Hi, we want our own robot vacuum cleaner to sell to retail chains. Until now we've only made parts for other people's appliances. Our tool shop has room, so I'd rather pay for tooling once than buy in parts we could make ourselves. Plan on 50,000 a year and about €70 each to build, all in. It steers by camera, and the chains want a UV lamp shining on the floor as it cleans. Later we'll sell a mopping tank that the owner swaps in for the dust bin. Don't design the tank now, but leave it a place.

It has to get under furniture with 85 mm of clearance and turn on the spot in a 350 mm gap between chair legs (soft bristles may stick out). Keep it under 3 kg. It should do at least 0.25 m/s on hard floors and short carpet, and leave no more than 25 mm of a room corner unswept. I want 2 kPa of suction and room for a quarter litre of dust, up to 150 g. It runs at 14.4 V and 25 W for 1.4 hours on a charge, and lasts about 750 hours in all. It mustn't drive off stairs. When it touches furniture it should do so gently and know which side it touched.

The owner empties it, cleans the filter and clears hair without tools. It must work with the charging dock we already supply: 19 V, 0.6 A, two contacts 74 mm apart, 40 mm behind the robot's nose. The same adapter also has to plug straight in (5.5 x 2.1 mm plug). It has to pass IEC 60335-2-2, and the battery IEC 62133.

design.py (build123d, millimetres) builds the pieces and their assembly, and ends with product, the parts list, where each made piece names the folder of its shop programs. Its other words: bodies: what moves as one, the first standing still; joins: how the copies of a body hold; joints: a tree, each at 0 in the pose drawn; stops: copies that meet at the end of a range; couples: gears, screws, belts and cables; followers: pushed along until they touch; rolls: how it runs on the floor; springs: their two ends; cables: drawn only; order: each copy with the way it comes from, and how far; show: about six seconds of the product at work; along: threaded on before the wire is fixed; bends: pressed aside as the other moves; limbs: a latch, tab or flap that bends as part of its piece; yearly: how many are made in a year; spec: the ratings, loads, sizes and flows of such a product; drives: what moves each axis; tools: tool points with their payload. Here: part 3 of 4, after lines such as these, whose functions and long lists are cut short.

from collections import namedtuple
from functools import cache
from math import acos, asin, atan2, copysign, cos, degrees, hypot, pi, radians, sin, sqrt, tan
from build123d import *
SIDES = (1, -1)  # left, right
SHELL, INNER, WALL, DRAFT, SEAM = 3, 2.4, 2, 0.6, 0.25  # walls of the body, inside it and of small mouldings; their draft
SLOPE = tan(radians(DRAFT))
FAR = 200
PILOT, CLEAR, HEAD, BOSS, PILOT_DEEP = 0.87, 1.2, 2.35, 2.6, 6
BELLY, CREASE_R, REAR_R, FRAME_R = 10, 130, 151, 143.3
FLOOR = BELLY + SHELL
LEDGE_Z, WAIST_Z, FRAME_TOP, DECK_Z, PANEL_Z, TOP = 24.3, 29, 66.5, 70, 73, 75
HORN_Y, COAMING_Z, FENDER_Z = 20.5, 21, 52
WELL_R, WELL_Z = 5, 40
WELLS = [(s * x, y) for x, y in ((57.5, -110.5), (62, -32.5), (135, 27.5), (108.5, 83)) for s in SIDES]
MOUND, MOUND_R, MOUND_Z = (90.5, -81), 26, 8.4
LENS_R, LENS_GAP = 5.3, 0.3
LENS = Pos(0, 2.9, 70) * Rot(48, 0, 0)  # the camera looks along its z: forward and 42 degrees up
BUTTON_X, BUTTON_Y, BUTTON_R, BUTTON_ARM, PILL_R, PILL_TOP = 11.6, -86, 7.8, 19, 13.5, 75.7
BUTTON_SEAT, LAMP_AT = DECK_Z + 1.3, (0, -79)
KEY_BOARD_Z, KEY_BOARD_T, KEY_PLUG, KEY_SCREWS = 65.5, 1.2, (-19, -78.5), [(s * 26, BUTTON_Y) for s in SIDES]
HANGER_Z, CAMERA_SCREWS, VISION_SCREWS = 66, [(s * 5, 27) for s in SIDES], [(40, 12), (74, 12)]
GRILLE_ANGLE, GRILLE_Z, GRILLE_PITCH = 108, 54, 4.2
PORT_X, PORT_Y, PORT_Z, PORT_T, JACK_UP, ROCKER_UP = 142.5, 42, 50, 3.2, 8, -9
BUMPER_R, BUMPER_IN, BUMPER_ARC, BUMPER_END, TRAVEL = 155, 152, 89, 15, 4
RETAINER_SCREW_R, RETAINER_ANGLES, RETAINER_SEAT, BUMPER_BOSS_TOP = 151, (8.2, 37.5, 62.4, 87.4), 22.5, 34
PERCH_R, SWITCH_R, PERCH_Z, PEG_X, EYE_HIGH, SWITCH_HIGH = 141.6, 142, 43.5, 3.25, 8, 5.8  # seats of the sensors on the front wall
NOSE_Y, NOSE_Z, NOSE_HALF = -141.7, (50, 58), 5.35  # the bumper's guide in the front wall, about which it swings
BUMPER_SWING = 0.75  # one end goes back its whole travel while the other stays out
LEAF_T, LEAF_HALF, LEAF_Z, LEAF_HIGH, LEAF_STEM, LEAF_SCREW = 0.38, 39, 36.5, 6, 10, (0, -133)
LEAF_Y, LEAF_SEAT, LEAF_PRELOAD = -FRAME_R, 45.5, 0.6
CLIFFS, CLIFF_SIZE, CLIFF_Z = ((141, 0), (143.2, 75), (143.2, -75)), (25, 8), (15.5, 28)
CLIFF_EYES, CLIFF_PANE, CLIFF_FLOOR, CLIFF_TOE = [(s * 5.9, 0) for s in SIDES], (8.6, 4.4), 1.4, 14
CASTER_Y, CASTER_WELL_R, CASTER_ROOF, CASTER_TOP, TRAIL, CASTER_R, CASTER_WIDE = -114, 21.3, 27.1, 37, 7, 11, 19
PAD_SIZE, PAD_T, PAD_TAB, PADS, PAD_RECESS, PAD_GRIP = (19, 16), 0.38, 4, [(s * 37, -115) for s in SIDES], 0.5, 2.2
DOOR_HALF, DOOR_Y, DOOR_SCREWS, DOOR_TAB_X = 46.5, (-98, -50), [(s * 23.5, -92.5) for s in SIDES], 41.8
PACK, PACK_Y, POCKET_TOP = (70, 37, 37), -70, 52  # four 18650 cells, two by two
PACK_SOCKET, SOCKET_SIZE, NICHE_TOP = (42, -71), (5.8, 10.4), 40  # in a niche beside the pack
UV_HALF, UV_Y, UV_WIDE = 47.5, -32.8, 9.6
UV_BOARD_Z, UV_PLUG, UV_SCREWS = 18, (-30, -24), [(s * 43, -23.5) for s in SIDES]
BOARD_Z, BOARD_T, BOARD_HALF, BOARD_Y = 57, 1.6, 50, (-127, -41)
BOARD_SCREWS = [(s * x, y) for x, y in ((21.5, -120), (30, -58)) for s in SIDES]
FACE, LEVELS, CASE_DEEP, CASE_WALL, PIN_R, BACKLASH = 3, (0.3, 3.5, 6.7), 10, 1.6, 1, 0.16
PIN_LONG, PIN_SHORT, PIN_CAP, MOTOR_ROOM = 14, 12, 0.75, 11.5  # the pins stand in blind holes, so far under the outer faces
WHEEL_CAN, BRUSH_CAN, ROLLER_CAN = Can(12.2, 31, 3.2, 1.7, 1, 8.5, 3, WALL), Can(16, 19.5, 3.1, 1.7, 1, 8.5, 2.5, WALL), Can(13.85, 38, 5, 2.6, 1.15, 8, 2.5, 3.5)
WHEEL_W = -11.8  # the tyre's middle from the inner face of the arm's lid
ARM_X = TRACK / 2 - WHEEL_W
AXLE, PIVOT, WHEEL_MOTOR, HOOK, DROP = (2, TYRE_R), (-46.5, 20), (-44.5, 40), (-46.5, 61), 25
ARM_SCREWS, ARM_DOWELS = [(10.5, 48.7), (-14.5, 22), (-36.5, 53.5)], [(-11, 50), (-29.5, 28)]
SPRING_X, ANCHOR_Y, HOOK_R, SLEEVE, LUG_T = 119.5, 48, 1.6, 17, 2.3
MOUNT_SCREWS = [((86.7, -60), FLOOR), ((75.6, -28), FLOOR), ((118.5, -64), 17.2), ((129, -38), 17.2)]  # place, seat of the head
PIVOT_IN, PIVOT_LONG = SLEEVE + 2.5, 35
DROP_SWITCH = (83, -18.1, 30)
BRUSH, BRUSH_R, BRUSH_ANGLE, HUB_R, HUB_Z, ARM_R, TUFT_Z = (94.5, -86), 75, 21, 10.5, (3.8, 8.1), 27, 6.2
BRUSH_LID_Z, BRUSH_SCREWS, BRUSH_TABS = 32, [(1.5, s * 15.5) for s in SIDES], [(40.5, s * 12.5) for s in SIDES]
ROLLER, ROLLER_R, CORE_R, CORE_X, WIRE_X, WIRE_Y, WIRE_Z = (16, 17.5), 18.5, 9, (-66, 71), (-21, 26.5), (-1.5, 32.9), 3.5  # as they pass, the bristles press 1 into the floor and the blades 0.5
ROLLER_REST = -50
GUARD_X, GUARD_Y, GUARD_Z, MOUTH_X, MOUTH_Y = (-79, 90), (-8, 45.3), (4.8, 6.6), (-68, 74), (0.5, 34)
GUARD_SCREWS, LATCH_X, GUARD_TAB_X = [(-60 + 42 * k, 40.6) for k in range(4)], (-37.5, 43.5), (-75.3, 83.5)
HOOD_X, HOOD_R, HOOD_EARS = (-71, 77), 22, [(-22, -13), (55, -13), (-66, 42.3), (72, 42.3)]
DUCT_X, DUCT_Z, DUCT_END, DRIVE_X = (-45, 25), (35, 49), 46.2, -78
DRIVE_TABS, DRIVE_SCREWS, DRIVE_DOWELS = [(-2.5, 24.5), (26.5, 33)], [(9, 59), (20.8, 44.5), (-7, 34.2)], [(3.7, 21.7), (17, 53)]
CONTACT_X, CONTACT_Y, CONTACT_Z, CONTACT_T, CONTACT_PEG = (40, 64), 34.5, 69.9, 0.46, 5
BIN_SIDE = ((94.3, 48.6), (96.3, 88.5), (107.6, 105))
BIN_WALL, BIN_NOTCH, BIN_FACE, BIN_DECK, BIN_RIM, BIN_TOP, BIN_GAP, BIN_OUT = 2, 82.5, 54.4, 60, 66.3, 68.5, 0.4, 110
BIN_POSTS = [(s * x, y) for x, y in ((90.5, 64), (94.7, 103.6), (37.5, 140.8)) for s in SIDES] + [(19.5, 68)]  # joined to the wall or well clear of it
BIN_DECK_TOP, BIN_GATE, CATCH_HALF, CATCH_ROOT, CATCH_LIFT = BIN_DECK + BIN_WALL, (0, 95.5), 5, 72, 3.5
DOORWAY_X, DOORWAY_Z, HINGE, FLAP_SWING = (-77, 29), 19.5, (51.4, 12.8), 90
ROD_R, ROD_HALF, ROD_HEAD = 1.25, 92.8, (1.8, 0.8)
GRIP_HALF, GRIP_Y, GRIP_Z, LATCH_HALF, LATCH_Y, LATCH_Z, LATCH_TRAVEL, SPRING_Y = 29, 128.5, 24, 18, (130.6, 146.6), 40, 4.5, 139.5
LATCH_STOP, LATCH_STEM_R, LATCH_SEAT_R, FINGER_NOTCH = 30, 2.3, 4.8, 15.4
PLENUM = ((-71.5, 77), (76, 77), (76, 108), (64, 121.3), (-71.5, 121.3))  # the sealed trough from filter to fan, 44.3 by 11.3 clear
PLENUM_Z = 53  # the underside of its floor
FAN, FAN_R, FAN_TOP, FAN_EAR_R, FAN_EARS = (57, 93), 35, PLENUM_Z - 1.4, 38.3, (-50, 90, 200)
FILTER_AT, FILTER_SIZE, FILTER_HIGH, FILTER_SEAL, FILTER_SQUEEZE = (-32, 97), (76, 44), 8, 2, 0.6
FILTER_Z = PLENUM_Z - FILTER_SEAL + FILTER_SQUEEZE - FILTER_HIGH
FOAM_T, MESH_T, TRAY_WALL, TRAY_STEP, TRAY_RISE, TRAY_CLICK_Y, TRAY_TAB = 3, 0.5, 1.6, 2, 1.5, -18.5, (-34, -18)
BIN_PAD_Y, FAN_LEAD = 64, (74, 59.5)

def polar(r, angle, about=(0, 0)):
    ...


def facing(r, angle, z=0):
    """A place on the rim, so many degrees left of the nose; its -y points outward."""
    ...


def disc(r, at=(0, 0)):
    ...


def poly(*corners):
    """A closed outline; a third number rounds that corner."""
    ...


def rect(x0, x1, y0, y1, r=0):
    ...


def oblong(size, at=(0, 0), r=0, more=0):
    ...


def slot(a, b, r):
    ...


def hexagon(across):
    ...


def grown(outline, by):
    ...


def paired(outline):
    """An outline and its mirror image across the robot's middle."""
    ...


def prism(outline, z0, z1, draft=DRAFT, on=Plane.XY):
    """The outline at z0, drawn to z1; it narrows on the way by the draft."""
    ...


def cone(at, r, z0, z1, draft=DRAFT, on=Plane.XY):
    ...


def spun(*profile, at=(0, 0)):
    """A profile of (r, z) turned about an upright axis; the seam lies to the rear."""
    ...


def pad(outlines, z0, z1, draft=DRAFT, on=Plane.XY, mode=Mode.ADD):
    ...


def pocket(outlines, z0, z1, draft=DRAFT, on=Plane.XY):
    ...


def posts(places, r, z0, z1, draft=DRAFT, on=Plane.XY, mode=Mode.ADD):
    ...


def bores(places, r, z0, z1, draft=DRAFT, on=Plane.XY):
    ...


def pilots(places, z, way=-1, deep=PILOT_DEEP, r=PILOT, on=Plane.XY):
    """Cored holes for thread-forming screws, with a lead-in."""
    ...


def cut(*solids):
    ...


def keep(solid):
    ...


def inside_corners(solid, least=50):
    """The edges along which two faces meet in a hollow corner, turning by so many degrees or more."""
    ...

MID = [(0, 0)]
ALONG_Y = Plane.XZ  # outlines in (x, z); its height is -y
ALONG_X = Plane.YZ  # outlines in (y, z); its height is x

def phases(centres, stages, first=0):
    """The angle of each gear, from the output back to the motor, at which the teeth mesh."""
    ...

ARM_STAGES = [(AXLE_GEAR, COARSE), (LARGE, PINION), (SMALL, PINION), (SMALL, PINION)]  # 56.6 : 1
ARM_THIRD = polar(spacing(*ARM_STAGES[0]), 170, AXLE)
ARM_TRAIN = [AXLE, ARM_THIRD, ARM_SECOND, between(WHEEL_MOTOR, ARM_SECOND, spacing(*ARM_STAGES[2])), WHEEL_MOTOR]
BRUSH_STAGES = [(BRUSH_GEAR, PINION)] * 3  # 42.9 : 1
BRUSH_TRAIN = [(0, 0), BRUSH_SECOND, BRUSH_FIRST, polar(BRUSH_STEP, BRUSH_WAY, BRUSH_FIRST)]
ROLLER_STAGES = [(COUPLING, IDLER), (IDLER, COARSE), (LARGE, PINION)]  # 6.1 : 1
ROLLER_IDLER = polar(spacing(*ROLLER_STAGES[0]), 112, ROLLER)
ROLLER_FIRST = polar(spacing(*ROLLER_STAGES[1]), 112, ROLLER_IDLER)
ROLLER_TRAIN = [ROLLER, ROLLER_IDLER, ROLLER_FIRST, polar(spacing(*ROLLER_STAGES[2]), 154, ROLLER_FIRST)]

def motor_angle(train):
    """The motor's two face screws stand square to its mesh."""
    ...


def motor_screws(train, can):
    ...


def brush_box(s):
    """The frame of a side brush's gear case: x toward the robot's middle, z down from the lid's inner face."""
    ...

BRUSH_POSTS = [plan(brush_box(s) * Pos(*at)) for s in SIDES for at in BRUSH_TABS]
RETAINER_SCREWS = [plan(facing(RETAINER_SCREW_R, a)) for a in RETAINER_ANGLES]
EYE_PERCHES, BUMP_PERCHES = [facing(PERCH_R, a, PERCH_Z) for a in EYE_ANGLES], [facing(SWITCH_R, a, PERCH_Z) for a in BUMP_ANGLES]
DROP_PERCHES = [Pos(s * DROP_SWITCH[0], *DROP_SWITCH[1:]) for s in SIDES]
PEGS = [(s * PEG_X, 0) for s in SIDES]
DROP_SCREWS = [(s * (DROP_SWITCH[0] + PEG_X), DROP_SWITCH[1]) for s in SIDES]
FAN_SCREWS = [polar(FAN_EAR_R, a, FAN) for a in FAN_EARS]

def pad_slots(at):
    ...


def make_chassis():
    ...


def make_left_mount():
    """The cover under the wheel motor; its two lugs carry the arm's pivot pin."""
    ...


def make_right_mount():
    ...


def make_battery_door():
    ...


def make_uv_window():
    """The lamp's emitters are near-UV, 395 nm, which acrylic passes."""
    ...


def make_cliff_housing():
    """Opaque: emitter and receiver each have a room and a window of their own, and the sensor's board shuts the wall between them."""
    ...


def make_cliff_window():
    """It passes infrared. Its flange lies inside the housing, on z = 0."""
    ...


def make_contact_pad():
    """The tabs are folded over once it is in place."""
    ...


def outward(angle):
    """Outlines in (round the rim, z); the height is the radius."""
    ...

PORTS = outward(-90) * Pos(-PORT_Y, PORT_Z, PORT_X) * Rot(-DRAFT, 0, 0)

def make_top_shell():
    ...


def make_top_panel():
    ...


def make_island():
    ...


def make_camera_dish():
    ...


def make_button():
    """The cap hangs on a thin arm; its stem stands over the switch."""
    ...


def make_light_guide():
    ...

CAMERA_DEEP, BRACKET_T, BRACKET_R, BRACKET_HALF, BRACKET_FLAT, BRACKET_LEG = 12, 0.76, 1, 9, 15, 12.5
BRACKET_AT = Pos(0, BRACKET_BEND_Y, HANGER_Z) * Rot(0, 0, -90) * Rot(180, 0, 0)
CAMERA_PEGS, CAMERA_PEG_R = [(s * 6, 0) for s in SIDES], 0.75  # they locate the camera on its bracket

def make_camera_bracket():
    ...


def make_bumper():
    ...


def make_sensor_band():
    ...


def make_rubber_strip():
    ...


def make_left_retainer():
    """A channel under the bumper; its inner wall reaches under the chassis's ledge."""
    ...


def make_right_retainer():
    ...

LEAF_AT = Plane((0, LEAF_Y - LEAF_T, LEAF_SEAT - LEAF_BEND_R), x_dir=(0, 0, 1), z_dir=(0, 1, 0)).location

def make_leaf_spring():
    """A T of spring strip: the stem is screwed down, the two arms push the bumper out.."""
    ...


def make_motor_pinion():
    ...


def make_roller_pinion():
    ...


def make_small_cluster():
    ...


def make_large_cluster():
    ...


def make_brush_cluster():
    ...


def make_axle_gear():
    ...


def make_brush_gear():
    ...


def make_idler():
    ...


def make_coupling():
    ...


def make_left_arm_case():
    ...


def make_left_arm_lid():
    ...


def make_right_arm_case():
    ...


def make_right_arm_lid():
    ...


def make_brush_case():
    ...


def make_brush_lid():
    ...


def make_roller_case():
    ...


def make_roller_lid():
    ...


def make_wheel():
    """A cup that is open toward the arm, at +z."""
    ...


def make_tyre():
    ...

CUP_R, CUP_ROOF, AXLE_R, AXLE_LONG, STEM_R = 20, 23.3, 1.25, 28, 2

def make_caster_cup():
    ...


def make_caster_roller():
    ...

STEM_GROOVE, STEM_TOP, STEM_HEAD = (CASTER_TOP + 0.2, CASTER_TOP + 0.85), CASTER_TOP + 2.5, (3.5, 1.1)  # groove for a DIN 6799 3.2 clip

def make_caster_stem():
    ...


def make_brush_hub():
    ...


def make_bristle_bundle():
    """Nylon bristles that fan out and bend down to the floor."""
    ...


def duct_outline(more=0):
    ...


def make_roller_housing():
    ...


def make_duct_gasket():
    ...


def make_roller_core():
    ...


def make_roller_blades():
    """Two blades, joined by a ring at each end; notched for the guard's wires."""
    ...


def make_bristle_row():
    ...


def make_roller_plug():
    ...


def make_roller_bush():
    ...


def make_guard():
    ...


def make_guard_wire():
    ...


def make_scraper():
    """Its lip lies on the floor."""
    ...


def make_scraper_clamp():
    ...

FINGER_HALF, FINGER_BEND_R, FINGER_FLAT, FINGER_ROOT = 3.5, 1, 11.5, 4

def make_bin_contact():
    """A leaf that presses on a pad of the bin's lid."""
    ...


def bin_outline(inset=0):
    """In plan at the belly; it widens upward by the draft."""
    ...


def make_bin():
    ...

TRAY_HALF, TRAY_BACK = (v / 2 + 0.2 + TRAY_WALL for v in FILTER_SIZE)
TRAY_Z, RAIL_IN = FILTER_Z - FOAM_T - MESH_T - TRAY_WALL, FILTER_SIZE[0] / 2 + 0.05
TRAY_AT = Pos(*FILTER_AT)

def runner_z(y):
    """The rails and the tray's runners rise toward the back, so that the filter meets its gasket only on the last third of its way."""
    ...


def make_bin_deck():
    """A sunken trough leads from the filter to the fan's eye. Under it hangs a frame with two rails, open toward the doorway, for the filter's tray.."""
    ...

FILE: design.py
def make_filter_tray():
    """A drawer for mesh, foam and pleated filter, pulled out by its tab through the doorway. The gasket holds its two teeth down in the rails,
    and the shut flap stands before the tab.."""
    rim, level, front = FILTER_Z + 6.5, FILTER_Z - TRAY_WALL, BIN_FACE - 0.8 - FILTER_AT[1]
    slope = poly((-FAR, runner_z(-FAR)), (FAR, runner_z(FAR)), (FAR, TOP), (-FAR, TOP))
    tooth = poly(*[(TRAY_CLICK_Y + y, runner_z(TRAY_CLICK_Y) + z) for y, z in ((-1.2, 0.3), (-1.1, -0.7), (-0.6, -0.7), (1.1, 0), (1.1, 0.3))])
    with BuildPart() as p:
        pad(rect(-TRAY_HALF, TRAY_HALF, -TRAY_BACK, TRAY_BACK, 2.8), TRAY_Z, rim)
        keep(prism(slope, -FAR, FAR, 0, ALONG_X))
        pad(oblong(FILTER_SIZE, r=2.5, more=TRAY_WALL - TRAY_STEP + 0.1), FILTER_Z, TRAY_Z)
        for s in SIDES:
            pad(tooth, s * (RAIL_IN - 0.8), s * (TRAY_HALF - 0.1), 0, ALONG_X)
        pad(rect(*TRAY_TAB, front, 1 - TRAY_BACK, 1), level - 0.6, level + 1.4, 0)
        pad(rect(TRAY_TAB[0] + 1, TRAY_TAB[1] - 1, front + 0.2, front + 2), level, level + 6)
        pocket(oblong(FILTER_SIZE, r=1.2, more=0.15), FILTER_Z, rim, -DRAFT)
        pocket(oblong(FILTER_SIZE, r=1, more=0.1 - TRAY_STEP), FILTER_Z - FOAM_T - MESH_T, FILTER_Z, -DRAFT)
        with BuildSketch():
            with GridLocations(17.6, 19.2, 4, 2):
                RectangleRounded(15.8, 17.4, 1)
        extrude(amount=FILTER_Z, mode=Mode.SUBTRACT)
    return p.part


def make_bin_lid():
    deck, (front, corner, _) = BIN_DECK_TOP, BIN_SIDE
    with BuildPart() as p:
        pad(bin_outline(-(BIN_RIM - BELLY) * SLOPE), BIN_RIM, BIN_TOP, 0)
        pad(paired(poly((90, front[1] + 1), (front[0] + 2.6, front[1] + 1), (corner[0] + 2.6, corner[1] - 0.5), (106.2, 99), (90, 103))), BIN_RIM, BIN_TOP, 0)  # rails, to behind the full bin's centre of mass
        catch = poly((BIN_FACE, BIN_RIM), (BIN_FACE, BIN_TOP), (47.8, BIN_TOP), (47.8, BIN_RIM + 0.3), (50, BIN_RIM - 1.2), (50.6, BIN_RIM - 1.2), (50.6, BIN_RIM))
        pad(catch, -CATCH_HALF, CATCH_HALF, 0, ALONG_X)  # holds the flap shut
        pocket(paired(rect(CATCH_HALF, CATCH_HALF + 1.2, 50, CATCH_ROOT)), BIN_RIM, BIN_TOP, 0)
        posts(BIN_POSTS, HEAD + 1.3, BIN_RIM, deck)
        bores(BIN_POSTS, HEAD + 0.1, BIN_TOP, deck + 1.5)
        bores(BIN_POSTS, CLEAR, BIN_TOP, deck, 0)
        pocket(rect(-12.3, 12.3, LATCH_Y[0] - 0.3, LATCH_Y[0] + 4.8), BIN_RIM, BIN_TOP, 0)
        pocket([o for x in CONTACT_X for o in pad_slots((x, BIN_PAD_Y))], BIN_RIM, BIN_TOP, 0)
    return p.part


FLAP_AT = Pos(0, *HINGE) * Rot(DRAFT, 0, 0)  # it leans as the bin's front does
FLAP_BACK, FLAP_T, KNUCKLE_X, KNUCKLE_R = 1.9, 2.1, (48, 62), 2.5
HEEL = (-1.7, HINGE[0] - BIN_FACE)  # it meets the bin when the flap is open


def make_bin_flap():
    """Drawn about its hinge."""
    half, front, top = BIN_NOTCH - 0.9, FLAP_BACK - FLAP_T, BIN_RIM - HINGE[1] - 0.2
    down = Pos(0, -HINGE[1])
    with BuildPart() as p:
        pad(poly((-half, KNUCKLE_R + 0.5), (half, KNUCKLE_R + 0.5), (half, top, 1), (-half, top, 1)), -FLAP_BACK, -front, 0, ALONG_Y)
        pad(down * duct_outline(3), -front, 2.8, 0, ALONG_Y)
        pocket(down * duct_outline(), -FLAP_BACK, 3, on=ALONG_Y)
        knuckle = disc(KNUCKLE_R) + rect(front, FLAP_BACK, 0, 4)
        heel = poly((0.7, -2.3), (0, 0), (-2.4, 0), (-2.6, -2), (HEEL[0] - 0.5, HEEL[1]), HEEL)
        for s in SIDES:
            pad(knuckle, s * KNUCKLE_X[0], s * KNUCKLE_X[1], 0, ALONG_X)
            pad(knuckle + heel, s * (half - 9), s * (half - 0.2), 0, ALONG_X)  # beside the rod's seat
        cut(*paired(cone((0, 0), ROD_R + 0.08, KNUCKLE_X[0], half, -0.2, ALONG_X)))
    return p.part


def flap_gasket_outline(more):
    return rect(DOORWAY_X[0] - 0.5 - more, DOORWAY_X[1] + 0.5 + more, DOORWAY_Z - HINGE[1] - more, BIN_DECK + 1 - HINGE[1] + more, 1 + more)


def make_flap_gasket():
    with BuildPart() as p:
        pad(flap_gasket_outline(3.2) - flap_gasket_outline(0), 0, 1.5, 0)
    return p.part


def make_hinge_rod():
    with BuildPart() as p:
        posts(MID, ROD_R, -ROD_HALF, ROD_HALF, 0, ALONG_X)
        add(paired(cone((0, 0), ROD_HEAD[0], ROD_HALF, ROD_HALF + ROD_HEAD[1], 0, ALONG_X)))
    return p.part


def make_bin_latch():
    front, rear = LATCH_Y
    with BuildPart() as p:
        pad(rect(-LATCH_HALF, LATCH_HALF, LATCH_Z, BIN_RIM, 2), -front, -rear, on=ALONG_Y)
        pocket(rect(-LATCH_HALF + 2.2, LATCH_HALF - 2.2, LATCH_Z + 2.4, BIN_RIM - 2.2, 2), -rear, -front - 2.2, 1, ALONG_Y)
        fillet(inside_corners(p.part), 1.1)
        tongue = poly((front, BIN_RIM - 1), (front + 4.5, BIN_RIM - 1), (front + 4.5, 72.5), (front + 3.7, 72.5), (front, BIN_TOP + 0.2))
        pad(tongue, -12, 12, 0, ALONG_X)
        posts([(0, SPRING_Y)], LATCH_SEAT_R, LATCH_Z + 0.5, LATCH_Z - 1.5, 0)
        posts([(0, SPRING_Y)], LATCH_STEM_R, LATCH_Z, LATCH_STOP, 0)  # a screw and washer on its end keep the latch in
        pilots([(0, SPRING_Y)], LATCH_STOP, 1, 8)
    return p.part


def make_prefilter():
    with BuildPart() as p:
        pad(oblong(FILTER_SIZE, r=1.5, more=-TRAY_STEP), 0, FOAM_T, 0)
    return p.part


def make_filter_gasket():
    with BuildPart() as p:
        pad(oblong(FILTER_SIZE, r=1.5) - oblong(FILTER_SIZE, r=1, more=-3.1), 0, FILTER_SEAL, 0)
    return p.part


def make_plenum_gasket():
    """It stands between deck and lid, so that the fan draws only through the filter.."""
    with BuildPart() as p:
        pad(grown(poly(*PLENUM), 4.8) - poly(*PLENUM), 0, 6, 0)
    return p.part


def ring_pad(outer, inner, thick):
    with BuildPart() as p:
        with BuildSketch():
            Circle(outer)
            Circle(inner, mode=Mode.SUBTRACT)
        extrude(amount=thick)
    return p.part


FAN_GASKET, FELT, BATTERY_PAD = (21, 15.5, 2), (6.5, 3.2, 2), (56, 18)


def make_fan_gasket():
    return ring_pad(*FAN_GASKET)


def make_felt_washer():
    return ring_pad(*FELT)


def make_battery_pad():
    with BuildPart() as p:
        pad(oblong(BATTERY_PAD, r=2), 0, 3, 0)
    return p.part


# Springs: wire, outer diameter, active coils, free and fitted length
ARM_SPRING = (0.8, 7, 58, 59, ANCHOR_Y - HOOK[0] - 2 * HOOK_R)
LATCH_SPRING = (0.7, 11.4, 4, 20, LATCH_Z + 0.1 - GRIP_Z - BIN_WALL)


def make_arm_spring():
    wire, outer, _, _, fitted = ARM_SPRING
    return ring_pad(outer / 2, outer / 2 - wire, fitted)


def make_latch_spring():
    wire, outer, _, _, fitted = LATCH_SPRING
    return ring_pad(outer / 2, outer / 2 - wire, fitted)


# ---------------------------------------------------------------- boards

MAIN_OUTLINE = (-BOARD_HALF, BOARD_HALF, *BOARD_Y)
KEY_OUTLINE = (-30, 30, BUTTON_Y - 11, BUTTON_Y + 11)
UV_OUTLINE = (-UV_HALF - 1, UV_HALF + 1, UV_Y - 5.5, UV_Y + 13)


def board(outline, holes, thick):
    with BuildPart() as p:
        with BuildSketch():
            add(rect(*outline, 2))
            with Locations(*holes):
                Circle(CLEAR, mode=Mode.SUBTRACT)
        extrude(amount=thick)
    return p.part


def make_main_board():
    with BuildPart() as p:
        add(board(MAIN_OUTLINE, BOARD_SCREWS, BOARD_T))
        bores([polar(-4.6, 90, PLUGS["battery"].at)], 1.5, 0, BOARD_T, 0)  # for the peg of the pack's socket
    return p.part


def make_button_board():
    return board(KEY_OUTLINE, KEY_SCREWS, KEY_BOARD_T)


def make_uv_board():
    return board(UV_OUTLINE, UV_SCREWS, BOARD_T)


# ---------------------------------------------------------------- bought parts

def can_motor(can, encoder=False):
    """Its face lies on z = 0 and its shaft points to +z."""
    r, long, bore = can.r, can.long, can.shaft_r + 0.05
    with BuildPart() as p:
        add(spun((bore, can.nose_high), (can.nose_r, can.nose_high), (can.nose_r, 0), (r, 0, 0.8), (r, 3 - long), (r - 0.4, 3 - long), (r - 0.4, -long),
                 (3.5, -long), (3.5, -long - 1.6), (bore, -long - 1.6)))
        bores([(s * can.screw_at, 0) for s in SIDES], can.screw_d / 2, 0, -3.8, 0)
        pocket([oblong((7, 2), (0, s * r)) for s in SIDES], 8 - long, 5 - long, 0)
        pad([oblong((2, 0.5), (0, s * (r - 3))) for s in SIDES], -long, -long - 3, 0)
        if encoder:
            pad(disc(r - 0.6) - disc(1.2), -long - 1.6, -long - 2.6, 0)
            pad(oblong((3.5, 11), (r - 3, 0)), -long - 2.6, -long - 7, 0)
    return p.part


def rotor(can, encoder=False):
    with BuildPart() as p:
        posts(MID, can.shaft_r, can.seat + LEVELS[0] + FACE, -can.long - (5.6 if encoder else 1.5), 0)
        chamfer(p.edges().sort_by(Axis.Z)[-1], 0.2)
        if encoder:
            posts(MID, 6, -can.long - 3.2, -can.long - 5.6, 0)
    return p.part

def make_fan_scroll():
    """Its inlet face lies on z = 0."""
    ears = [polar(FAN_EAR_R, a) for a in FAN_EARS]
    with BuildPart() as p:
        pad([disc(FAN_R), rect(-FAN_R, 20 - FAN_R, 0, 30)], 0, -21, 0)
        pad([slot((0, 0), at, 2.9) for at in ears], -4.6, -6.6, 0)
        pocket([disc(FAN_R - 1.5), rect(1.5 - FAN_R, 18.5 - FAN_R, 0, 31)], -1.5, -19.5, 0)
        bores(MID, 15, 0, -2, 0)
        bores(ears, CLEAR, 0, -10, 0)
        posts(MID, 13, -11, -28, 0)  # the motor reaches up to the narrow impeller
        pad(Rot(0, 0, 35) * oblong((34, 34), r=2), -28, -29.2, 0)
        bores(MID, 1.55, -10.5, -27, 0)
    return p.part


def make_fan_impeller():
    with BuildPart() as p:
        posts(MID, 28, -8.1, -9.6, 0)
        pad([Rot(0, 0, 40 * k) * poly((13, 0), (14, -0.3), (22.5, 16), (21.5, 16.6)) for k in range(9)], -8.1, -4, 0)
        pad(disc(28) - disc(15), -4, -2.8, 0)
        posts(MID, 6, -8.1, -4, 15)
        posts(MID, 1.5, -9, -26.5, 0)
    return p.part


def make_pleated_filter():
    (long, wide), pitch = FILTER_SIZE, 4
    with BuildPart() as p:
        pad(oblong(FILTER_SIZE, r=1.2) - oblong(FILTER_SIZE, more=-3), 0, FILTER_HIGH, 0)
        folds = [(pitch * k / 2 - long / 2 + 1, 1 + 5.6 * (k % 2)) for k in range(int(2 * (long - 2) / pitch) + 1)]
        pad(poly(*folds, *[(x, z + 0.8) for x, z in folds[::-1]]), 1 - wide / 2, wide / 2 - 1, 0, ALONG_Y)
    return p.part


def make_mesh_screen():
    with BuildPart() as p:
        pad(oblong(FILTER_SIZE, r=1.5, more=-TRAY_STEP), 0, MESH_T, 0)
        with BuildSketch():
            with GridLocations(8.8, 9.6, 8, 4):
                Rectangle(8.2, 9)
        extrude(amount=MESH_T, mode=Mode.SUBTRACT)
    return p.part


def make_battery():
    with BuildPart() as p:
        pad(rect(-PACK[1] / 2, PACK[1] / 2, 0, PACK[2], 9), -PACK[0] / 2, PACK[0] / 2, 0, ALONG_X)
    return p.part


def make_pack_socket():
    """It snaps into the niche's roof, at z = 0; the pack's plug goes in from below."""
    long = SOCKET_SIZE[1] / 2
    with BuildPart() as p:
        pad(oblong(SOCKET_SIZE), 5, -14, 0)
        pad(oblong((SOCKET_SIZE[0], SOCKET_SIZE[1] + 2.4)), 0, 1, 0)
        pad(paired(poly((long - 0.5, -WALL - 0.1), (long + 0.6, -WALL - 0.1), (long - 0.5, -7))), -1.5, 1.5, 0, ALONG_X)  # spring wings
        pocket(oblong(SOCKET_SIZE, more=-0.9), 5, -14, 0)
    return p.part


LEVER_ROOT, LEVER_SWING, LEVER_REST = (-5.7, -5.5), 17.5, 5.5  # the bumper at rest takes up so much of its levers' swing


def make_switch_body():
    """A subminiature switch, 12.8 x 5.8, with holes 6.5 apart; it is worked from -y."""
    with BuildPart() as p:
        pad(rect(-6.4, 6.4, -5, 1.5), 0, SWITCH_HIGH, 0)
        pad(rect(-3, -1.8, -5.25, -5), 1.5, 4.3, 0)
        for z in (0, SWITCH_HIGH - 0.8):  # cheeks of the lever
            pad(rect(-6.4, -5, -6, -5), z, z + 0.8, 0)
        pad([oblong((0.5, 3), (x, 3)) for x in (-5.1, 0, 5.1)], 2.4, 3.4, 0)
        bores(PEGS, 1, 0, SWITCH_HIGH, 0)
    return p.part


def make_switch_lever():
    with BuildPart() as p:
        pad([disc(0.45, LEVER_ROOT), slot(LEVER_ROOT, (7.9, -9.95), 0.15)], 0.85, SWITCH_HIGH - 0.85, 0)
    return p.part


def make_ir_sensor():
    with BuildPart() as p:
        pad(rect(-6.4, 6.4, -2, 1.5), 0, EYE_HIGH, 0)
        for s in SIDES:
            add(spun((0, 0), (1.5, 0), (1.5, 3, 1.4), (0, 3)).moved(Pos(s * 2.6, -1.5, 5) * Rot(90, 0, 0)))
        bores(PEGS, 1, 0, 4.2, 0)
    return p.part


def make_cliff_sensor():
    top = CLIFF_Z[1] - 3
    with BuildPart() as p:
        pad(oblong((21.6, 5.4)), top - 1, top, 0)
        lens = spun((0, -6.3), (2.4, -6.3, 2.3), (2.4, 0), (0, 0))  # the two lean together, so that their beams cross at the floor
        add([lens.moved(Pos(*at, top - 0.62) * Rot(0, s * CLIFF_TOE, 0)) for s, at in zip(SIDES, CLIFF_EYES)])
        pad(oblong((6, 3.2)), top, top + 2, 0)
    return p.part


def make_camera():
    with BuildPart() as p:
        add(spun((0, -0.2), (2, -0.5), (2.6, 0), (LENS_R, 0, 0.4), (LENS_R, -8), (0, -8)))
        pad(oblong((13, 13), r=1), -8, 1 - CAMERA_DEEP, 0)
        pad(oblong((18, 13), r=1), 1 - CAMERA_DEEP, -CAMERA_DEEP, 0)
        posts(CAMERA_PEGS, CAMERA_PEG_R, -CAMERA_DEEP, -1.2 - CAMERA_DEEP, 0)
    return p.part


def make_vision_module():
    (x0, y), (x1, _) = VISION_SCREWS
    with BuildPart() as p:
        pad(rect(x0 - 4, x1 + 4, y - 13, y + 13, 2), 0, -1, 0)
        pad([oblong((22, 16), ((x0 + x1) / 2, y + 2)), oblong((8, 3.5), (x0 + 8, y - 10.5)), oblong((4, 6), (x0 - 1.5, y + 9))], -1, -3.5, 0)
        pad([oblong((1.2, 16), ((x0 + x1) / 2 + 3.4 * k, y + 2)) for k in range(-3, 4)], -3.5, -8, 0)  # heat sink
        bores(VISION_SCREWS, CLEAR, 0, -1, 0)
    return p.part


def make_speaker():
    with BuildPart() as p:
        add(spun((0, 0), (7, 0), (7, 2), (11.5, 3.5), (11.5, 5.5), (10.3, 5.5), (3, 3.8), (0, 4.6)))
    return p.part


def make_rocker_switch():
    with BuildPart() as p:
        pad(oblong((15, 10.4), r=0.5), 0, 1.4, 0)
        pad(poly((-5, 1), (5, 1), (5, 3.6), (0, 2), (-5, 1.8)), -3.2, 3.2, 0, ALONG_Y)
        pad(oblong((13.3, 8.7)), 0, -10, 0)
        pad(paired(poly((6.4, -PORT_T - 0.05), (7.2, -PORT_T - 0.05), (6.4, -8))), -2, 2, 0, ALONG_Y)  # spring wings
        pad([oblong((0.6, 3.6), (s * 2.5, 0)) for s in SIDES], -10, -15, 0)
    return p.part


def make_jack():
    with BuildPart() as p:
        add(spun((0, -13), (3.25, -13), (3.25, -8), (4, -8), (4, 0), (5, 0), (5, 2), (2.85, 2), (2.85, -7), (1, -7), (1, 0.5), (0, 0.5)))
    return p.part


def make_jack_nut():
    with BuildPart() as p:
        pad(hexagon(13) - disc(4), 0, 4, 0)
    return p.part


def pan_screw(d, long, head_d, head_high, point):
    with BuildPart() as p:
        add(spun((0, -long), (point[0], -long), (d / 2, point[1] - long), (d / 2, 0), (head_d / 2, 0), (head_d / 2, head_high, head_high * 0.6), (0, head_high)))
        pocket([oblong((d, d / 4)), oblong((d / 4, d))], head_high, head_high / 3, 0)
    return p.part


def dowel(d, long):
    with BuildPart() as p:
        add(spun((0, 0), (0.4 * d, 0), (d / 2, d / 10), (d / 2, long - d / 10), (0.4 * d, long), (0, long)))
    return p.part


def make_stem_clip():
    with BuildPart() as p:
        pad(disc(3.55) - disc(1.6) - rect(0, 4, -1.35, 1.35), 0, 0.6, 0)
    return p.part


# ---------------------------------------------------------------- places

OVER = Rot(180, 0, 0)


def arm_frame(s):
    return Pos(s * ARM_X, 0, 0) * ALONG_X.location


def inside(frame, hand, at, level=0, angle=0, over=False):
    """A place in a gear case, so far from the lid's inner face; hand is -1 in a mirrored case."""
    return frame * Pos(*at, hand * level) * Rot(0, 0, angle) * Rot(180 * ((hand < 0) != over), 0, 0)


def in_arm(s, *place, **more):
    return inside(arm_frame(s), s, *place, **more)


def in_brush(s, *place, **more):
    return inside(brush_box(s), 1, *place, **more)


def in_drive(*place, **more):
    return inside(DRIVE_FRAME, -1, *place, **more)


DRIVE_FRAME = Pos(DRIVE_X, 0, 0) * ALONG_X.location
ROLLER_AT = Pos(0, *ROLLER) * Rot(180 + ROLLER_REST, 0, 0)
HUB_ANGLE = {1: BRUSH_ANGLE, -1: 300 - BRUSH_ANGLE}
HUBS = [Pos(s * BRUSH[0], BRUSH[1]) * Rot(0, 0, HUB_ANGLE[s]) for s in SIDES]
ARM_PHASE, ROLLER_PHASE = phases(ARM_TRAIN, ARM_STAGES), phases(ROLLER_TRAIN, ROLLER_STAGES, ROLLER_REST)
BRUSH_PHASE = {s: phases(BRUSH_TRAIN, BRUSH_STAGES, 90 + s * 90 - HUB_ANGLE[s]) for s in SIDES}
WHEEL_MOTORS = [in_arm(s, WHEEL_MOTOR, -WALL, motor_angle(ARM_TRAIN)) for s in SIDES]
BRUSH_MOTORS = [in_brush(s, BRUSH_TRAIN[-1], -WALL, motor_angle(BRUSH_TRAIN)) for s in SIDES]
ROLLER_MOTOR = in_drive(ROLLER_TRAIN[-1], -ROLLER_CAN.seat, motor_angle(ROLLER_TRAIN))
FLIPPED = Pos(0, 0, SWITCH_HIGH) * Rot(0, 180, 0)
SWITCHES = [BUMP_PERCHES[0] * FLIPPED, BUMP_PERCHES[1], DROP_PERCHES[0], DROP_PERCHES[1] * FLIPPED]
LEVERS_IN = [LEVER_REST] * len(BUMP_PERCHES) + [0] * len(DROP_PERCHES)
LEVERS = [at * Pos(*LEVER_ROOT) * Rot(0, 0, angle) * Pos(*LEVER_ROOT).inverse() for at, angle in zip(SWITCHES, LEVERS_IN)]
SPEAKER_AT = outward(GRILLE_ANGLE) * Pos(0, GRILLE_Z, 141.2 - (GRILLE_Z - 17) * SLOPE) * Rot(-DRAFT, 0, 0)
JACK_AT, ROCKER_AT = (PORTS * Pos(0, up) * Rot(0, 0, 90) for up in (JACK_UP, ROCKER_UP))

# Screws by their kind and use
SCREWS = {
    "Screw": {
        "left mount": [Pos(x, y, seat) * OVER for (x, y), seat in MOUNT_SCREWS],
        "right mount": [Pos(-x, y, seat) * OVER for (x, y), seat in MOUNT_SCREWS],
        "door": [Pos(*at, FLOOR) * OVER for at in DOOR_SCREWS],
        "guard": [Pos(*at, GUARD_Z[1] - 0.3) * OVER for at in GUARD_SCREWS],
        "brush drives": [Pos(*at, BRUSH_LID_Z - CASE_DEEP) for at in BRUSH_POSTS],
        "roller housing": [Pos(*at, COAMING_Z + WALL) for at in HOOD_EARS],
        "roller drive": [in_drive(at) for at in DRIVE_TABS],
        "contacts": [Pos(x, CONTACT_Y, CONTACT_Z + CONTACT_T) for x in CONTACT_X],
        "main board": [Pos(*at, BOARD_Z + BOARD_T) for at in BOARD_SCREWS],
        "uv board": [Pos(*at, UV_BOARD_Z + BOARD_T) for at in UV_SCREWS],
        "button board": [Pos(*at, KEY_BOARD_Z) * OVER for at in KEY_SCREWS],
        "vision": [Pos(*at, HANGER_Z - 1) * OVER for at in VISION_SCREWS],
        "camera": [Pos(*at, HANGER_Z - BRACKET_T) * OVER for at in CAMERA_SCREWS],
        "leaf": [Pos(*LEAF_SCREW, LEAF_SEAT + LEAF_T)],
        "latch": [Pos(0, SPRING_Y, LATCH_STOP - 0.5) * OVER],
        "fan": [Pos(*at, FAN_TOP - 6.6) * OVER for at in FAN_SCREWS]},
    "Long screw": {
        "left arm": [in_arm(1, at, -WALL, over=True) for at in ARM_SCREWS],
        "right arm": [in_arm(-1, at, -WALL, over=True) for at in ARM_SCREWS],
        "left brush case": [in_brush(1, at, -WALL, over=True) for at in BRUSH_SCREWS],
        "right brush case": [in_brush(-1, at, -WALL, over=True) for at in BRUSH_SCREWS],
        "roller case": [in_drive(at, -WALL, over=True) for at in DRIVE_SCREWS],
        "retainers": [Pos(s * x, y, RETAINER_SEAT) * OVER for s in SIDES for x, y in RETAINER_SCREWS],
        "bin": [Pos(*at, BIN_DECK_TOP + 1.5) for at in BIN_POSTS]},
    "Switch screw": {
        "drop switches": [Pos(*at, DROP_SWITCH[2] + SWITCH_HIGH) for at in DROP_SCREWS]},
    "Body screw": {
        "shell": [Pos(*at, WELL_Z) * OVER for at in WELLS],
        "left wheel": [in_arm(1, AXLE, -14 - WALL, over=True)],
        "right wheel": [in_arm(-1, AXLE, -14 - WALL, over=True)]},
    "Wheel motor screw": {
        "left wheel motor": [in_arm(1, at) for at in motor_screws(ARM_TRAIN, WHEEL_CAN)],
        "right wheel motor": [in_arm(-1, at) for at in motor_screws(ARM_TRAIN, WHEEL_CAN)]},
    "Brush motor screw": {
        "left brush motor": [in_brush(1, at) for at in motor_screws(BRUSH_TRAIN, BRUSH_CAN)],
        "right brush motor": [in_brush(-1, at) for at in motor_screws(BRUSH_TRAIN, BRUSH_CAN)]},
    "Roller motor screw": {
        "roller motor": [in_drive(at) for at in motor_screws(ROLLER_TRAIN, ROLLER_CAN)]}}

# Side-entry sockets round the main board's edge: the middle of the mouth, the way it faces, its pins and their pitch, and how far its wires run straight
# Two-core leads of unlike use have unlike plugs: JST PH for the switched 14.4 V loads, JST EH for the 19 V inputs, Molex PicoBlade for speaker (2 pins) and power switch (3).
PH, EH, PICOBLADE, MICRO_FIT = 2, -2.5, 1.25, -3  # their pitches; negative where the pins count the other way
Plug = namedtuple("Plug", "at way pins pitch straight", defaults=(PH, 5))
PLUG_Z = BOARD_Z + BOARD_T + 2.6
PLUGS = {"battery": Plug((-5, BOARD_Y[1]), 90, 3, MICRO_FIT, 11),
         **{name: Plug((x, BOARD_Y[1]), 90, pins, pitch) for name, x, pins, pitch in (
             ("uv", -43, 2, PH), ("roller", -35, 2, PH), ("jack", -27, 2, EH), ("power switch", -19, 3, PICOBLADE),
             ("buttons", 9.5, 5, PH), ("vision", 22.5, 4, PH), ("fan", 32.5, 2, PH), ("speaker", 40.5, 2, PICOBLADE))},
         **{name: Plug((x, BOARD_Y[0]), -90, pins, pitch, 3) for name, x, pins, pitch in (("pads", -10, 2, EH), ("nose", 10, 4, PH))},
         **{f"{side} {name}": Plug((s * BOARD_HALF, y), 90 - 90 * s, pins) for side, s in (("left", 1), ("right", -1))
            for name, y, pins in (("wheel", -62, 7), ("brush", -76, 2), ("sensors", -93, 9))}}


def screw_places(kind):
    return [at for places in SCREWS[kind].values() for at in places]


def copies(places, piece):
    return [at * piece for at in places]


if __name__ == "__main__":
    assembly = Compound(children=[
        make_chassis(),  # Chassis-1
        make_top_shell(),  # Top shell-1
        make_top_panel(),  # Top panel-1
        make_island(),  # Island-1
        make_camera_dish(),  # Camera dish-1
        *copies([Pos(s * BUTTON_X, BUTTON_Y) for s in SIDES], make_button()),  # Button
        Pos(*LAMP_AT) * make_light_guide(),  # Light guide-1
        Pos(0, 0, KEY_BOARD_Z) * make_button_board(),  # Button board-1
        LENS * make_camera(),  # Camera-1
        BRACKET_AT * make_camera_bracket(),  # Camera bracket-1
        Pos(0, 0, HANGER_Z) * make_vision_module(),  # Vision module-1
        SPEAKER_AT * make_speaker(),  # Speaker-1
        ROCKER_AT * make_rocker_switch(),  # Power switch-1
        JACK_AT * make_jack(),  # Charging jack-1
        JACK_AT * Pos(0, 0, -PORT_T - 4) * make_jack_nut(),  # Jack nut-1
        make_bumper(),  # Bumper-1
        make_sensor_band(),  # Sensor band-1
        make_rubber_strip(),  # Rubber strip-1
        make_left_retainer(),  # Left retainer-1
        make_right_retainer(),  # Right retainer-1
        LEAF_AT * make_leaf_spring(),  # Leaf spring-1
        *copies(SWITCHES, make_switch_body()),  # Microswitch
        *copies(LEVERS, make_switch_lever()),  # Switch lever
        *copies(EYE_PERCHES, make_ir_sensor()),  # IR sensor
        *copies([facing(*c) for c in CLIFFS], make_cliff_housing()),  # Cliff housing
        *copies([facing(*c) * Pos(*at, CLIFF_Z[0] + CLIFF_FLOOR) for c in CLIFFS for at in CLIFF_EYES], make_cliff_window()),  # Cliff window
        *copies([facing(*c) for c in CLIFFS], make_cliff_sensor()),  # Cliff sensor
        Pos(0, 0, BOARD_Z) * make_main_board(),  # Main board-1
        Pos(0, PACK_Y, FLOOR) * make_battery(),  # Battery-1
        Pos(0, PACK_Y - 2, POCKET_TOP - 3) * make_battery_pad(),  # Battery pad-1
        Pos(*PACK_SOCKET, NICHE_TOP + WALL) * make_pack_socket(),  # Pack socket-1
        make_battery_door(),  # Battery door-1
        Pos(0, UV_Y) * make_uv_window(),  # UV window-1
        Pos(0, 0, UV_BOARD_Z + BOARD_T) * Rot(0, 180, 0) * make_uv_board(),  # UV board-1
        *copies([Pos(*at, BELLY + PAD_RECESS - PAD_T) for at in PADS] + [Pos(x, BIN_PAD_Y, BIN_TOP + PAD_T) * OVER for x in CONTACT_X], make_contact_pad()),  # Contact pad
        Pos(0, CASTER_Y) * make_caster_cup(),  # Caster cup-1
        Pos(0, CASTER_Y) * make_caster_stem(),  # Caster stem-1
        Pos(0, CASTER_Y, STEM_GROOVE[0]) * Rot(0, 0, 180) * make_stem_clip(),  # Stem clip-1
        Pos(0, CASTER_Y - TRAIL, CASTER_R) * Rot(0, 90, 0) * make_caster_roller(),  # Caster roller-1
        Pos(-AXLE_LONG / 2, CASTER_Y - TRAIL, CASTER_R) * Rot(0, 90, 0) * dowel(2 * AXLE_R, AXLE_LONG),  # Caster axle-1
        make_left_mount(),  # Left wheel mount-1
        make_right_mount(),  # Right wheel mount-1
        arm_frame(1) * make_left_arm_case(),  # Left arm case-1
        arm_frame(-1) * make_right_arm_case(),  # Right arm case-1
        arm_frame(1) * make_left_arm_lid(),  # Left arm lid-1
        arm_frame(-1) * make_right_arm_lid(),  # Right arm lid-1
        *copies([in_arm(s, PIVOT, -PIVOT_IN) for s in SIDES], dowel(3, PIVOT_LONG)),  # Pivot pin
        *copies([Pos(s * SPRING_X, HOOK[0] + HOOK_R, HOOK[1]) * Rot(-90, 0, 0) for s in SIDES], make_arm_spring()),  # Arm spring
        *copies(WHEEL_MOTORS, can_motor(WHEEL_CAN, True)),  # Wheel motor
        *copies(WHEEL_MOTORS, rotor(WHEEL_CAN, True)),  # Wheel rotor
        *copies([in_arm(s, ARM_TRAIN[k], LEVELS[3 - k], ARM_PHASE[k]) for s in SIDES for k in (3, 2)], make_small_cluster()),  # Small cluster gear
        *copies([in_arm(s, ARM_THIRD, LEVELS[2] + FACE, ARM_PHASE[1], over=True) for s in SIDES] + [in_drive(ROLLER_FIRST, LEVELS[0], ROLLER_PHASE[2])], make_large_cluster()),  # Large cluster gear
        *copies([in_arm(s, AXLE) for s in SIDES], make_axle_gear()),  # Axle gear
        *copies([in_arm(s, AXLE, -5.5) for s in SIDES], ring_pad(8, 5.4, 5)),  # Bearing outer ring
        *copies([in_arm(s, AXLE, -5.5) for s in SIDES], ring_pad(5.3, 4, 5)),  # Bearing inner ring
        *copies([in_arm(s, AXLE, WHEEL_W) for s in SIDES], make_wheel()),  # Wheel
        *copies([in_arm(s, AXLE, WHEEL_W) for s in SIDES], make_tyre()),  # Tyre
        *copies([brush_box(s) for s in SIDES], make_brush_case()),  # Brush gear case
        *copies([brush_box(s) for s in SIDES], make_brush_lid()),  # Brush gear lid
        *copies(BRUSH_MOTORS, can_motor(BRUSH_CAN)),  # Brush motor
        *copies(BRUSH_MOTORS, rotor(BRUSH_CAN)),  # Brush rotor
        *copies([in_brush(s, BRUSH_TRAIN[k], LEVELS[2 - k], BRUSH_PHASE[s][k]) for s in SIDES for k in (2, 1)], make_brush_cluster()),  # Brush cluster gear
        *copies([in_brush(s, (0, 0), 0, BRUSH_PHASE[s][0]) for s in SIDES], make_brush_gear()),  # Brush shaft gear
        *copies([at * Pos(0, 0, MOUND_Z + WALL) for at in HUBS], make_felt_washer()),  # Felt washer
        *copies(HUBS, make_brush_hub()),  # Brush hub
        *copies([at * Rot(0, 0, 120 * k) for at in HUBS for k in range(3)], make_bristle_bundle()),  # Bristle bundle
        make_roller_housing(),  # Roller housing-1
        Pos(0, DUCT_END + 3) * ALONG_Y.location * make_duct_gasket(),  # Duct gasket-1
        DRIVE_FRAME * make_roller_case(),  # Roller gear case-1
        DRIVE_FRAME * make_roller_lid(),  # Roller gear lid-1
        ROLLER_MOTOR * can_motor(ROLLER_CAN),  # Roller motor-1
        ROLLER_MOTOR * rotor(ROLLER_CAN),  # Roller rotor-1
        in_drive(ROLLER_IDLER, LEVELS[1] + 0.1, ROLLER_PHASE[1]) * make_idler(),  # Idler gear-1
        in_drive(ROLLER, 0, ROLLER_PHASE[0]) * make_coupling(),  # Coupling gear-1
        in_drive(ROLLER_TRAIN[-1], LEVELS[0], ROLLER_PHASE[-1]) * make_roller_pinion(),  # Roller pinion-1
        *copies([in_arm(s, WHEEL_MOTOR, LEVELS[0], ARM_PHASE[-1]) for s in SIDES]
                + [in_brush(s, BRUSH_TRAIN[-1], LEVELS[0], BRUSH_PHASE[s][-1]) for s in SIDES], make_motor_pinion()),  # Motor pinion
        *copies([in_arm(s, at, PIN_CAP - WHEEL_CAN.seat) for s in SIDES for at in ARM_TRAIN[1:3]] + [in_brush(s, BRUSH_TRAIN[1], PIN_CAP - BRUSH_CAN.seat) for s in SIDES]
                + [in_drive(at, PIN_CAP - ROLLER_CAN.seat) for at in ROLLER_TRAIN[1:3]], dowel(2 * PIN_R, PIN_LONG)),  # Gear pin
        *copies([in_arm(s, ARM_TRAIN[3], PIN_CAP - WHEEL_CAN.seat) for s in SIDES]
                + [in_brush(s, BRUSH_TRAIN[2], PIN_CAP - BRUSH_CAN.seat) for s in SIDES], dowel(2 * PIN_R, PIN_SHORT)),  # Short gear pin
        ROLLER_AT * make_roller_core(),  # Roller core-1
        ROLLER_AT * make_roller_blades(),  # Roller blades-1
        *copies([ROLLER_AT * Rot(turn, 0, 0) for turn in (0, 180)], make_bristle_row()),  # Bristle row
        Pos(CORE_X[1], *ROLLER) * ALONG_X.location * make_roller_plug(),  # Roller plug-1
        Pos(HOOD_X[1] - WALL - 1.8, *ROLLER) * ALONG_X.location * make_roller_bush(),  # Roller bush-1
        make_guard(),  # Roller guard-1
        *copies([Pos(x, 0) for x in WIRE_X], make_guard_wire()),  # Guard wire
        make_scraper(),  # Scraper-1
        make_scraper_clamp(),  # Scraper clamp-1
        *copies([Pos(x, CONTACT_Y + FINGER_ROOT, CONTACT_Z) * Rot(0, 0, 90) for x in CONTACT_X], make_bin_contact()),  # Bin contact spring
        make_bin(),  # Dust bin-1
        make_bin_deck(),  # Bin deck-1
        Pos(0, 0, BIN_DECK_TOP) * make_plenum_gasket(),  # Plenum gasket-1
        make_bin_lid(),  # Bin lid-1
        FLAP_AT * make_bin_flap(),  # Bin flap-1
        FLAP_AT * Pos(0, FLAP_BACK + 1.5) * ALONG_Y.location * make_flap_gasket(),  # Flap gasket-1
        Pos(0, *HINGE) * make_hinge_rod(),  # Hinge rod-1
        make_bin_latch(),  # Bin latch-1
        Pos(0, SPRING_Y, GRIP_Z + BIN_WALL - 0.05) * make_latch_spring(),  # Latch spring-1
        Pos(0, SPRING_Y, LATCH_STOP - 0.5) * ring_pad(3, 1.35, 0.5),  # Latch washer-1
        Pos(*FAN, FAN_TOP) * make_fan_scroll(),  # Fan-1
        Pos(*FAN, FAN_TOP) * make_fan_impeller(),  # Fan impeller-1
        Pos(*FAN, PLENUM_Z - FAN_GASKET[2]) * make_fan_gasket(),  # Fan gasket-1
        Pos(*FILTER_AT, PLENUM_Z - FILTER_SEAL) * make_filter_gasket(),  # Filter gasket-1
        Pos(*FILTER_AT, FILTER_Z) * make_pleated_filter(),  # Pleated filter-1
        Pos(*FILTER_AT, FILTER_Z - FOAM_T) * make_prefilter(),  # Foam filter-1
        Pos(*FILTER_AT, FILTER_Z - FOAM_T - MESH_T) * make_mesh_screen(),  # Mesh filter-1
        TRAY_AT * make_filter_tray(),  # Filter tray-1
        *copies(screw_places("Screw"), pan_screw(2.2, 6.5, 4.2, 1.8, (0.2, 1.8))),  # Screw
        *copies(screw_places("Long screw"), pan_screw(2.2, 9.5, 4.2, 1.8, (0.2, 1.8))),  # Long screw
        *copies(screw_places("Switch screw"), pan_screw(1.7, 10, 3.2, 1.4, (0.15, 1.36))),  # Switch screw
        *copies(screw_places("Body screw"), pan_screw(2.9, 9.5, 5.5, 2.4, (0.3, 2.3))),  # Body screw
        *copies(screw_places("Wheel motor screw"), pan_screw(3, 5, 5.6, 2.4, (1.15, 0.36))),  # Wheel motor screw
        *copies(screw_places("Brush motor screw"), pan_screw(2.5, 5, 5, 2.1, (0.95, 0.3))),  # Brush motor screw
        *copies(screw_places("Roller motor screw"), pan_screw(2.5, 6, 5, 2.1, (0.95, 0.3))),  # Roller motor screw
    ])


# ---------------------------------------------------------------- the product

def named(piece, *numbers):
    return [f"{piece}-{n}" for n in numbers or (1,)]


def ones(*pieces):
    return [f"{piece}-1" for piece in pieces]


def screws(use):
    for kind, uses in SCREWS.items():
        first = 1
        for name, places in uses.items():
            if name == use:
                return named(kind, *range(first, first + len(places)))
            first += len(places)


def made(material, finish, *names, **more):
    return {name: {"folder": name.lower().replace(" ", "_"), "material": material, "finish": finish, **more} for name in names}


def bought(name, finish, grams, **more):
    return {"bought": name, "finish": finish, "grams": grams, **more}


def motor(piece, can, name, grams):
    pitch = {2.5: 0.45, 3: 0.5}[can.screw_d]
    holes = [{"male": False, "d": can.screw_d, "pitch": pitch, "from": [s * can.screw_at, 0, 0], "to": [s * can.screw_at, 0, -3.8]} for s in SIDES]
    return {f"{piece} motor": bought(name, "zinc steel", grams - 0.7, threads=holes), f"{piece} rotor": bought(name, "steel", 0.7)}


def point(place, *local):
    return list((place * Pos(*local)).position) if local else list(place.position)


def hinge(name, on, place, **more):
    return {"name": name, "type": "hinge", "on": on, "moves": name, "at": point(place), "axis": more.pop("axis", [1, 0, 0]), **more}


def put(copies, way=None, travel=40, **more):
    return {"put": [copies] if isinstance(copies, str) else copies, **({"from": list(way), "travel": travel} if way else {}), **more}


def group(name, *steps):
    return {"group": name, "steps": list(steps)}


def ratio(stages):
    return 1 if not stages else ratio(stages[1:]) * stages[0][0][1] / stages[0][1][1]


UP, DOWN, AHEAD, ASTERN = (0, 0, 1), (0, 0, -1), (0, -1, 0), (0, 1, 0)
WHITE, BLACK, ORANGE, SMOKE, GEAR = "#f4f4f4 plastic", "#1c1c1e plastic", "#f39a2b plastic", "#4b474c plastic", "#ece8dc plastic"
bodies, joins, joints, couples, drives, stops, springs, units = {"frame": ["Chassis-1"]}, [], [], [], [], [], [], []


def gear_train(names, gears, carrier, places, stages, axis):
    """Bodies, hinges and couples from an output back to its motor's rotor."""
    for name, members, place in zip(names, gears, places):
        bodies[name] = members
        joints.append(hinge(name, carrier, place, axis=list(axis)))
    for k, (wheel, pinion) in enumerate(stages):
        couples.append({"follows": names[k + 1], "drive": names[k], "ratio": -wheel[1] / pinion[1], "between": [gears[k + 1][0], gears[k][0]]})

for n, s, side in ((1, 1, "left"), (2, -1, "right")):
    arm, out, into = f"{side} arm", (s, 0, 0), (-s, 0, 0)
    case, lid, mount = ones(*(f"{side.title()} {piece}" for piece in ("arm case", "arm lid", "wheel mount")))
    can, spindle, pinion, third, axle, wheel, tyre, outer, inner, pivot, spring = (f"{piece}-{n}" for piece in (
        "Wheel motor", "Wheel rotor", "Motor pinion", "Large cluster gear", "Axle gear", "Wheel", "Tyre", "Bearing outer ring", "Bearing inner ring", "Pivot pin", "Arm spring"))
    first, second = named("Small cluster gear", 2 * n - 1, 2 * n)
    pins = named("Gear pin", 2 * n - 1, 2 * n) + named("Short gear pin", n)
    bodies[arm] = [case, lid, can, outer, *pins, *screws(arm), *screws(f"{side} wheel motor")]
    joints.append(hinge(arm, "frame", in_arm(s, PIVOT), range=[-DROP, 0], lifted=True))
    gear_train([f"{side} wheel", *(f"{side} wheel {part}" for part in ("gear 3", "gear 2", "gear 1", "rotor"))],
               [[axle, inner, wheel, tyre, *screws(f"{side} wheel")], [third], [second], [first], [pinion, spindle]], arm, [in_arm(s, at) for at in ARM_TRAIN], ARM_STAGES, (1, 0, 0))
    drives.append({"joint": f"{side} wheel", "by": [can, spindle], "rated": 0.12, "peak": 0.5, "speed": 510})  # 3 and 13 mN m at the motor, 4800 rpm
    stops += [{"joint": arm, "at": 0, "between": [case, "Top shell-1"]}, {"joint": arm, "at": -DROP, "between": [lid, mount]}]
    springs.append({"copy": spring, "from": [arm, [s * SPRING_X, HOOK[0] + HOOK_R, HOOK[1]]], "to": ["frame", [s * SPRING_X, ANCHOR_Y - HOOK_R, HOOK[1]]]})
    joins += [[pin, case, "press"] for pin in pins] + [[pinion, spindle, "press"], [outer, lid, "press"], [inner, axle, "press"], [tyre, wheel, "overmould"], [pivot, mount, "press"]]
    units += [group(f"{side} wheel", put(wheel), put(tyre, out)),
              group(f"{arm} lid", put(lid), put([outer, inner], out), put([can, spindle], into), put(screws(f"{side} wheel motor"), out), put(pinion, out)),
              group(arm, put(case), put(pins, into), put(third, into), put(axle, into), put(second, into), put(first, into), put(f"@{arm} lid", into), put(screws(arm), into),
                    put(f"@{side} wheel", into), put(screws(f"{side} wheel"), into)),
              group(f"{side} wheel module", put(mount), put(f"@{arm}", UP), put(pivot, out))]

    case, lid, can, spindle, shaft, hub = (f"{piece}-{n}" for piece in ("Brush gear case", "Brush gear lid", "Brush motor", "Brush rotor", "Brush shaft gear", "Brush hub"))
    first, second = named("Brush cluster gear", 2 * n - 1, 2 * n)
    pinion, pins, tufts = f"Motor pinion-{n + 2}", named("Gear pin", n + 4) + named("Short gear pin", n + 2), named("Bristle bundle", *range(3 * n - 2, 3 * n + 1))
    gear_train([f"{side} brush", *(f"{side} brush {part}" for part in ("gear 2", "gear 1", "rotor"))],
               [[shaft, hub, *tufts], [second], [first], [pinion, spindle]], "frame", [in_brush(s, at) for at in BRUSH_TRAIN], BRUSH_STAGES, (0, 0, -s))
    drives.append({"joint": f"{side} brush", "by": [can, spindle], "rated": 0.04, "peak": 0.15, "speed": 900})  # 1.3 and 5 mN m at the motor, 6400 rpm
    joins += [[pin, case, "press"] for pin in pins] + [[tuft, hub, "glue"] for tuft in tufts] + [[pinion, spindle, "press"], [hub, shaft, "snap"]]
    units += [group(f"{side} brush lid", put(lid), put([can, spindle], UP), put(screws(f"{side} brush motor"), DOWN), put(pinion, DOWN)),
              group(f"{side} brush drive", put(case), put(pins, UP), put(shaft, UP), put(second, UP), put(first, UP), put(f"@{side} brush lid", UP), put(screws(f"{side} brush case"), UP)),
              group(f"{side} brush", put(hub), *[put(tuft, (*polar(1, HUB_ANGLE[s] + 120 * k), 0), 15) for k, tuft in enumerate(tufts)])]

# The roller's square end lies in the coupling's socket and lifts out of it; the two stand as one body
gear_train(["roller", "roller idler", "roller gear", "roller rotor"],
           [ones("Coupling gear", "Roller core", "Roller blades", "Roller plug") + named("Bristle row", 1, 2), ["Idler gear-1"], ["Large cluster gear-3"], ones("Roller pinion", "Roller rotor")],
           "frame", [in_drive(at) for at in ROLLER_TRAIN], ROLLER_STAGES, (1, 0, 0))
bodies.update({
    "bumper": ones("Bumper", "Sensor band", "Rubber strip", "Left retainer", "Right retainer") + screws("retainers"),
    "caster": ones("Caster cup", "Caster stem", "Stem clip", "Caster axle"),
    "caster roller": ones("Caster roller"),
    "bin": ones("Dust bin", "Bin deck", "Bin lid", "Hinge rod", "Fan", "Fan gasket", "Filter gasket", "Plenum gasket", "Pleated filter", "Foam filter", "Mesh filter", "Filter tray", "Latch spring")
    + named("Contact pad", 3, 4) + screws("fan") + screws("bin"),
    "latch": ones("Bin latch", "Latch washer") + screws("latch"), "flap": ones("Bin flap", "Flap gasket"), "fan": ones("Fan impeller")})
joints += [
    # A hit on the nose slides the bumper back and presses both switches by 2.4. A glancing or flank hit drives back that end only:
    # the bumper swings about its nose, moves 1.9 sideways and presses that side's switch alone. The leaf spring brings both ends back to their stops.
    {"name": "bumper", "type": "turn-slide", "on": "frame", "moves": "bumper", "at": [0, NOSE_Y, sum(NOSE_Z) / 2], "axis": ASTERN, "about": UP,
     "range": {"slide": [0, TRAVEL], "turn": [-BUMPER_SWING, BUMPER_SWING]}, "after": {"bumper.slide": TRAVEL / 2}},
    hinge("caster", "frame", Pos(0, CASTER_Y, CASTER_ROOF), axis=UP),
    hinge("caster roller", "caster", Pos(0, CASTER_Y - TRAIL, CASTER_R)),
    {"name": "bin", "type": "slide", "on": "frame", "moves": "bin", "at": [0, BIN_SIDE[1][1], BIN_RIM], "axis": ASTERN, "range": [0, BIN_OUT],
     "comes_out": True, "after": {"latch": LATCH_TRAVEL}},
    {"name": "latch", "type": "slide", "on": "bin", "moves": "latch", "at": [0, SPRING_Y, LATCH_Z], "axis": DOWN, "range": [0, LATCH_TRAVEL]},
    hinge("flap", "bin", FLAP_AT, range=[0, FLAP_SWING], after={"latch": LATCH_TRAVEL, "bin": BIN_OUT, "flap catch": CATCH_LIFT}, holds_by=["Bin flap-1", "Bin lid-1"]),
    hinge("fan", "bin", Pos(*FAN, FAN_TOP - 10), axis=UP)]
drives += [{"joint": "roller", "by": ones("Roller motor", "Roller rotor"), "rated": 0.04, "peak": 0.15, "speed": 6300},  # 8 and 30 mN m at the motor, 6400 rpm
           {"joint": "fan", "by": ones("Fan", "Fan impeller"), "rated": 0.0034, "peak": 0.0061, "speed": 132000}]  # 22,000 rpm
stops += [{"joint": "bumper.slide", "at": at, "between": ones("Left retainer", "Chassis")} for at in (0, TRAVEL)] + [
    {"joint": "latch", "at": 0, "between": ones("Bin latch", "Bin lid")}, {"joint": "latch", "at": LATCH_TRAVEL, "between": ones("Bin latch", "Dust bin")},
    {"joint": "flap", "at": FLAP_SWING, "between": ones("Bin flap", "Dust bin")}]
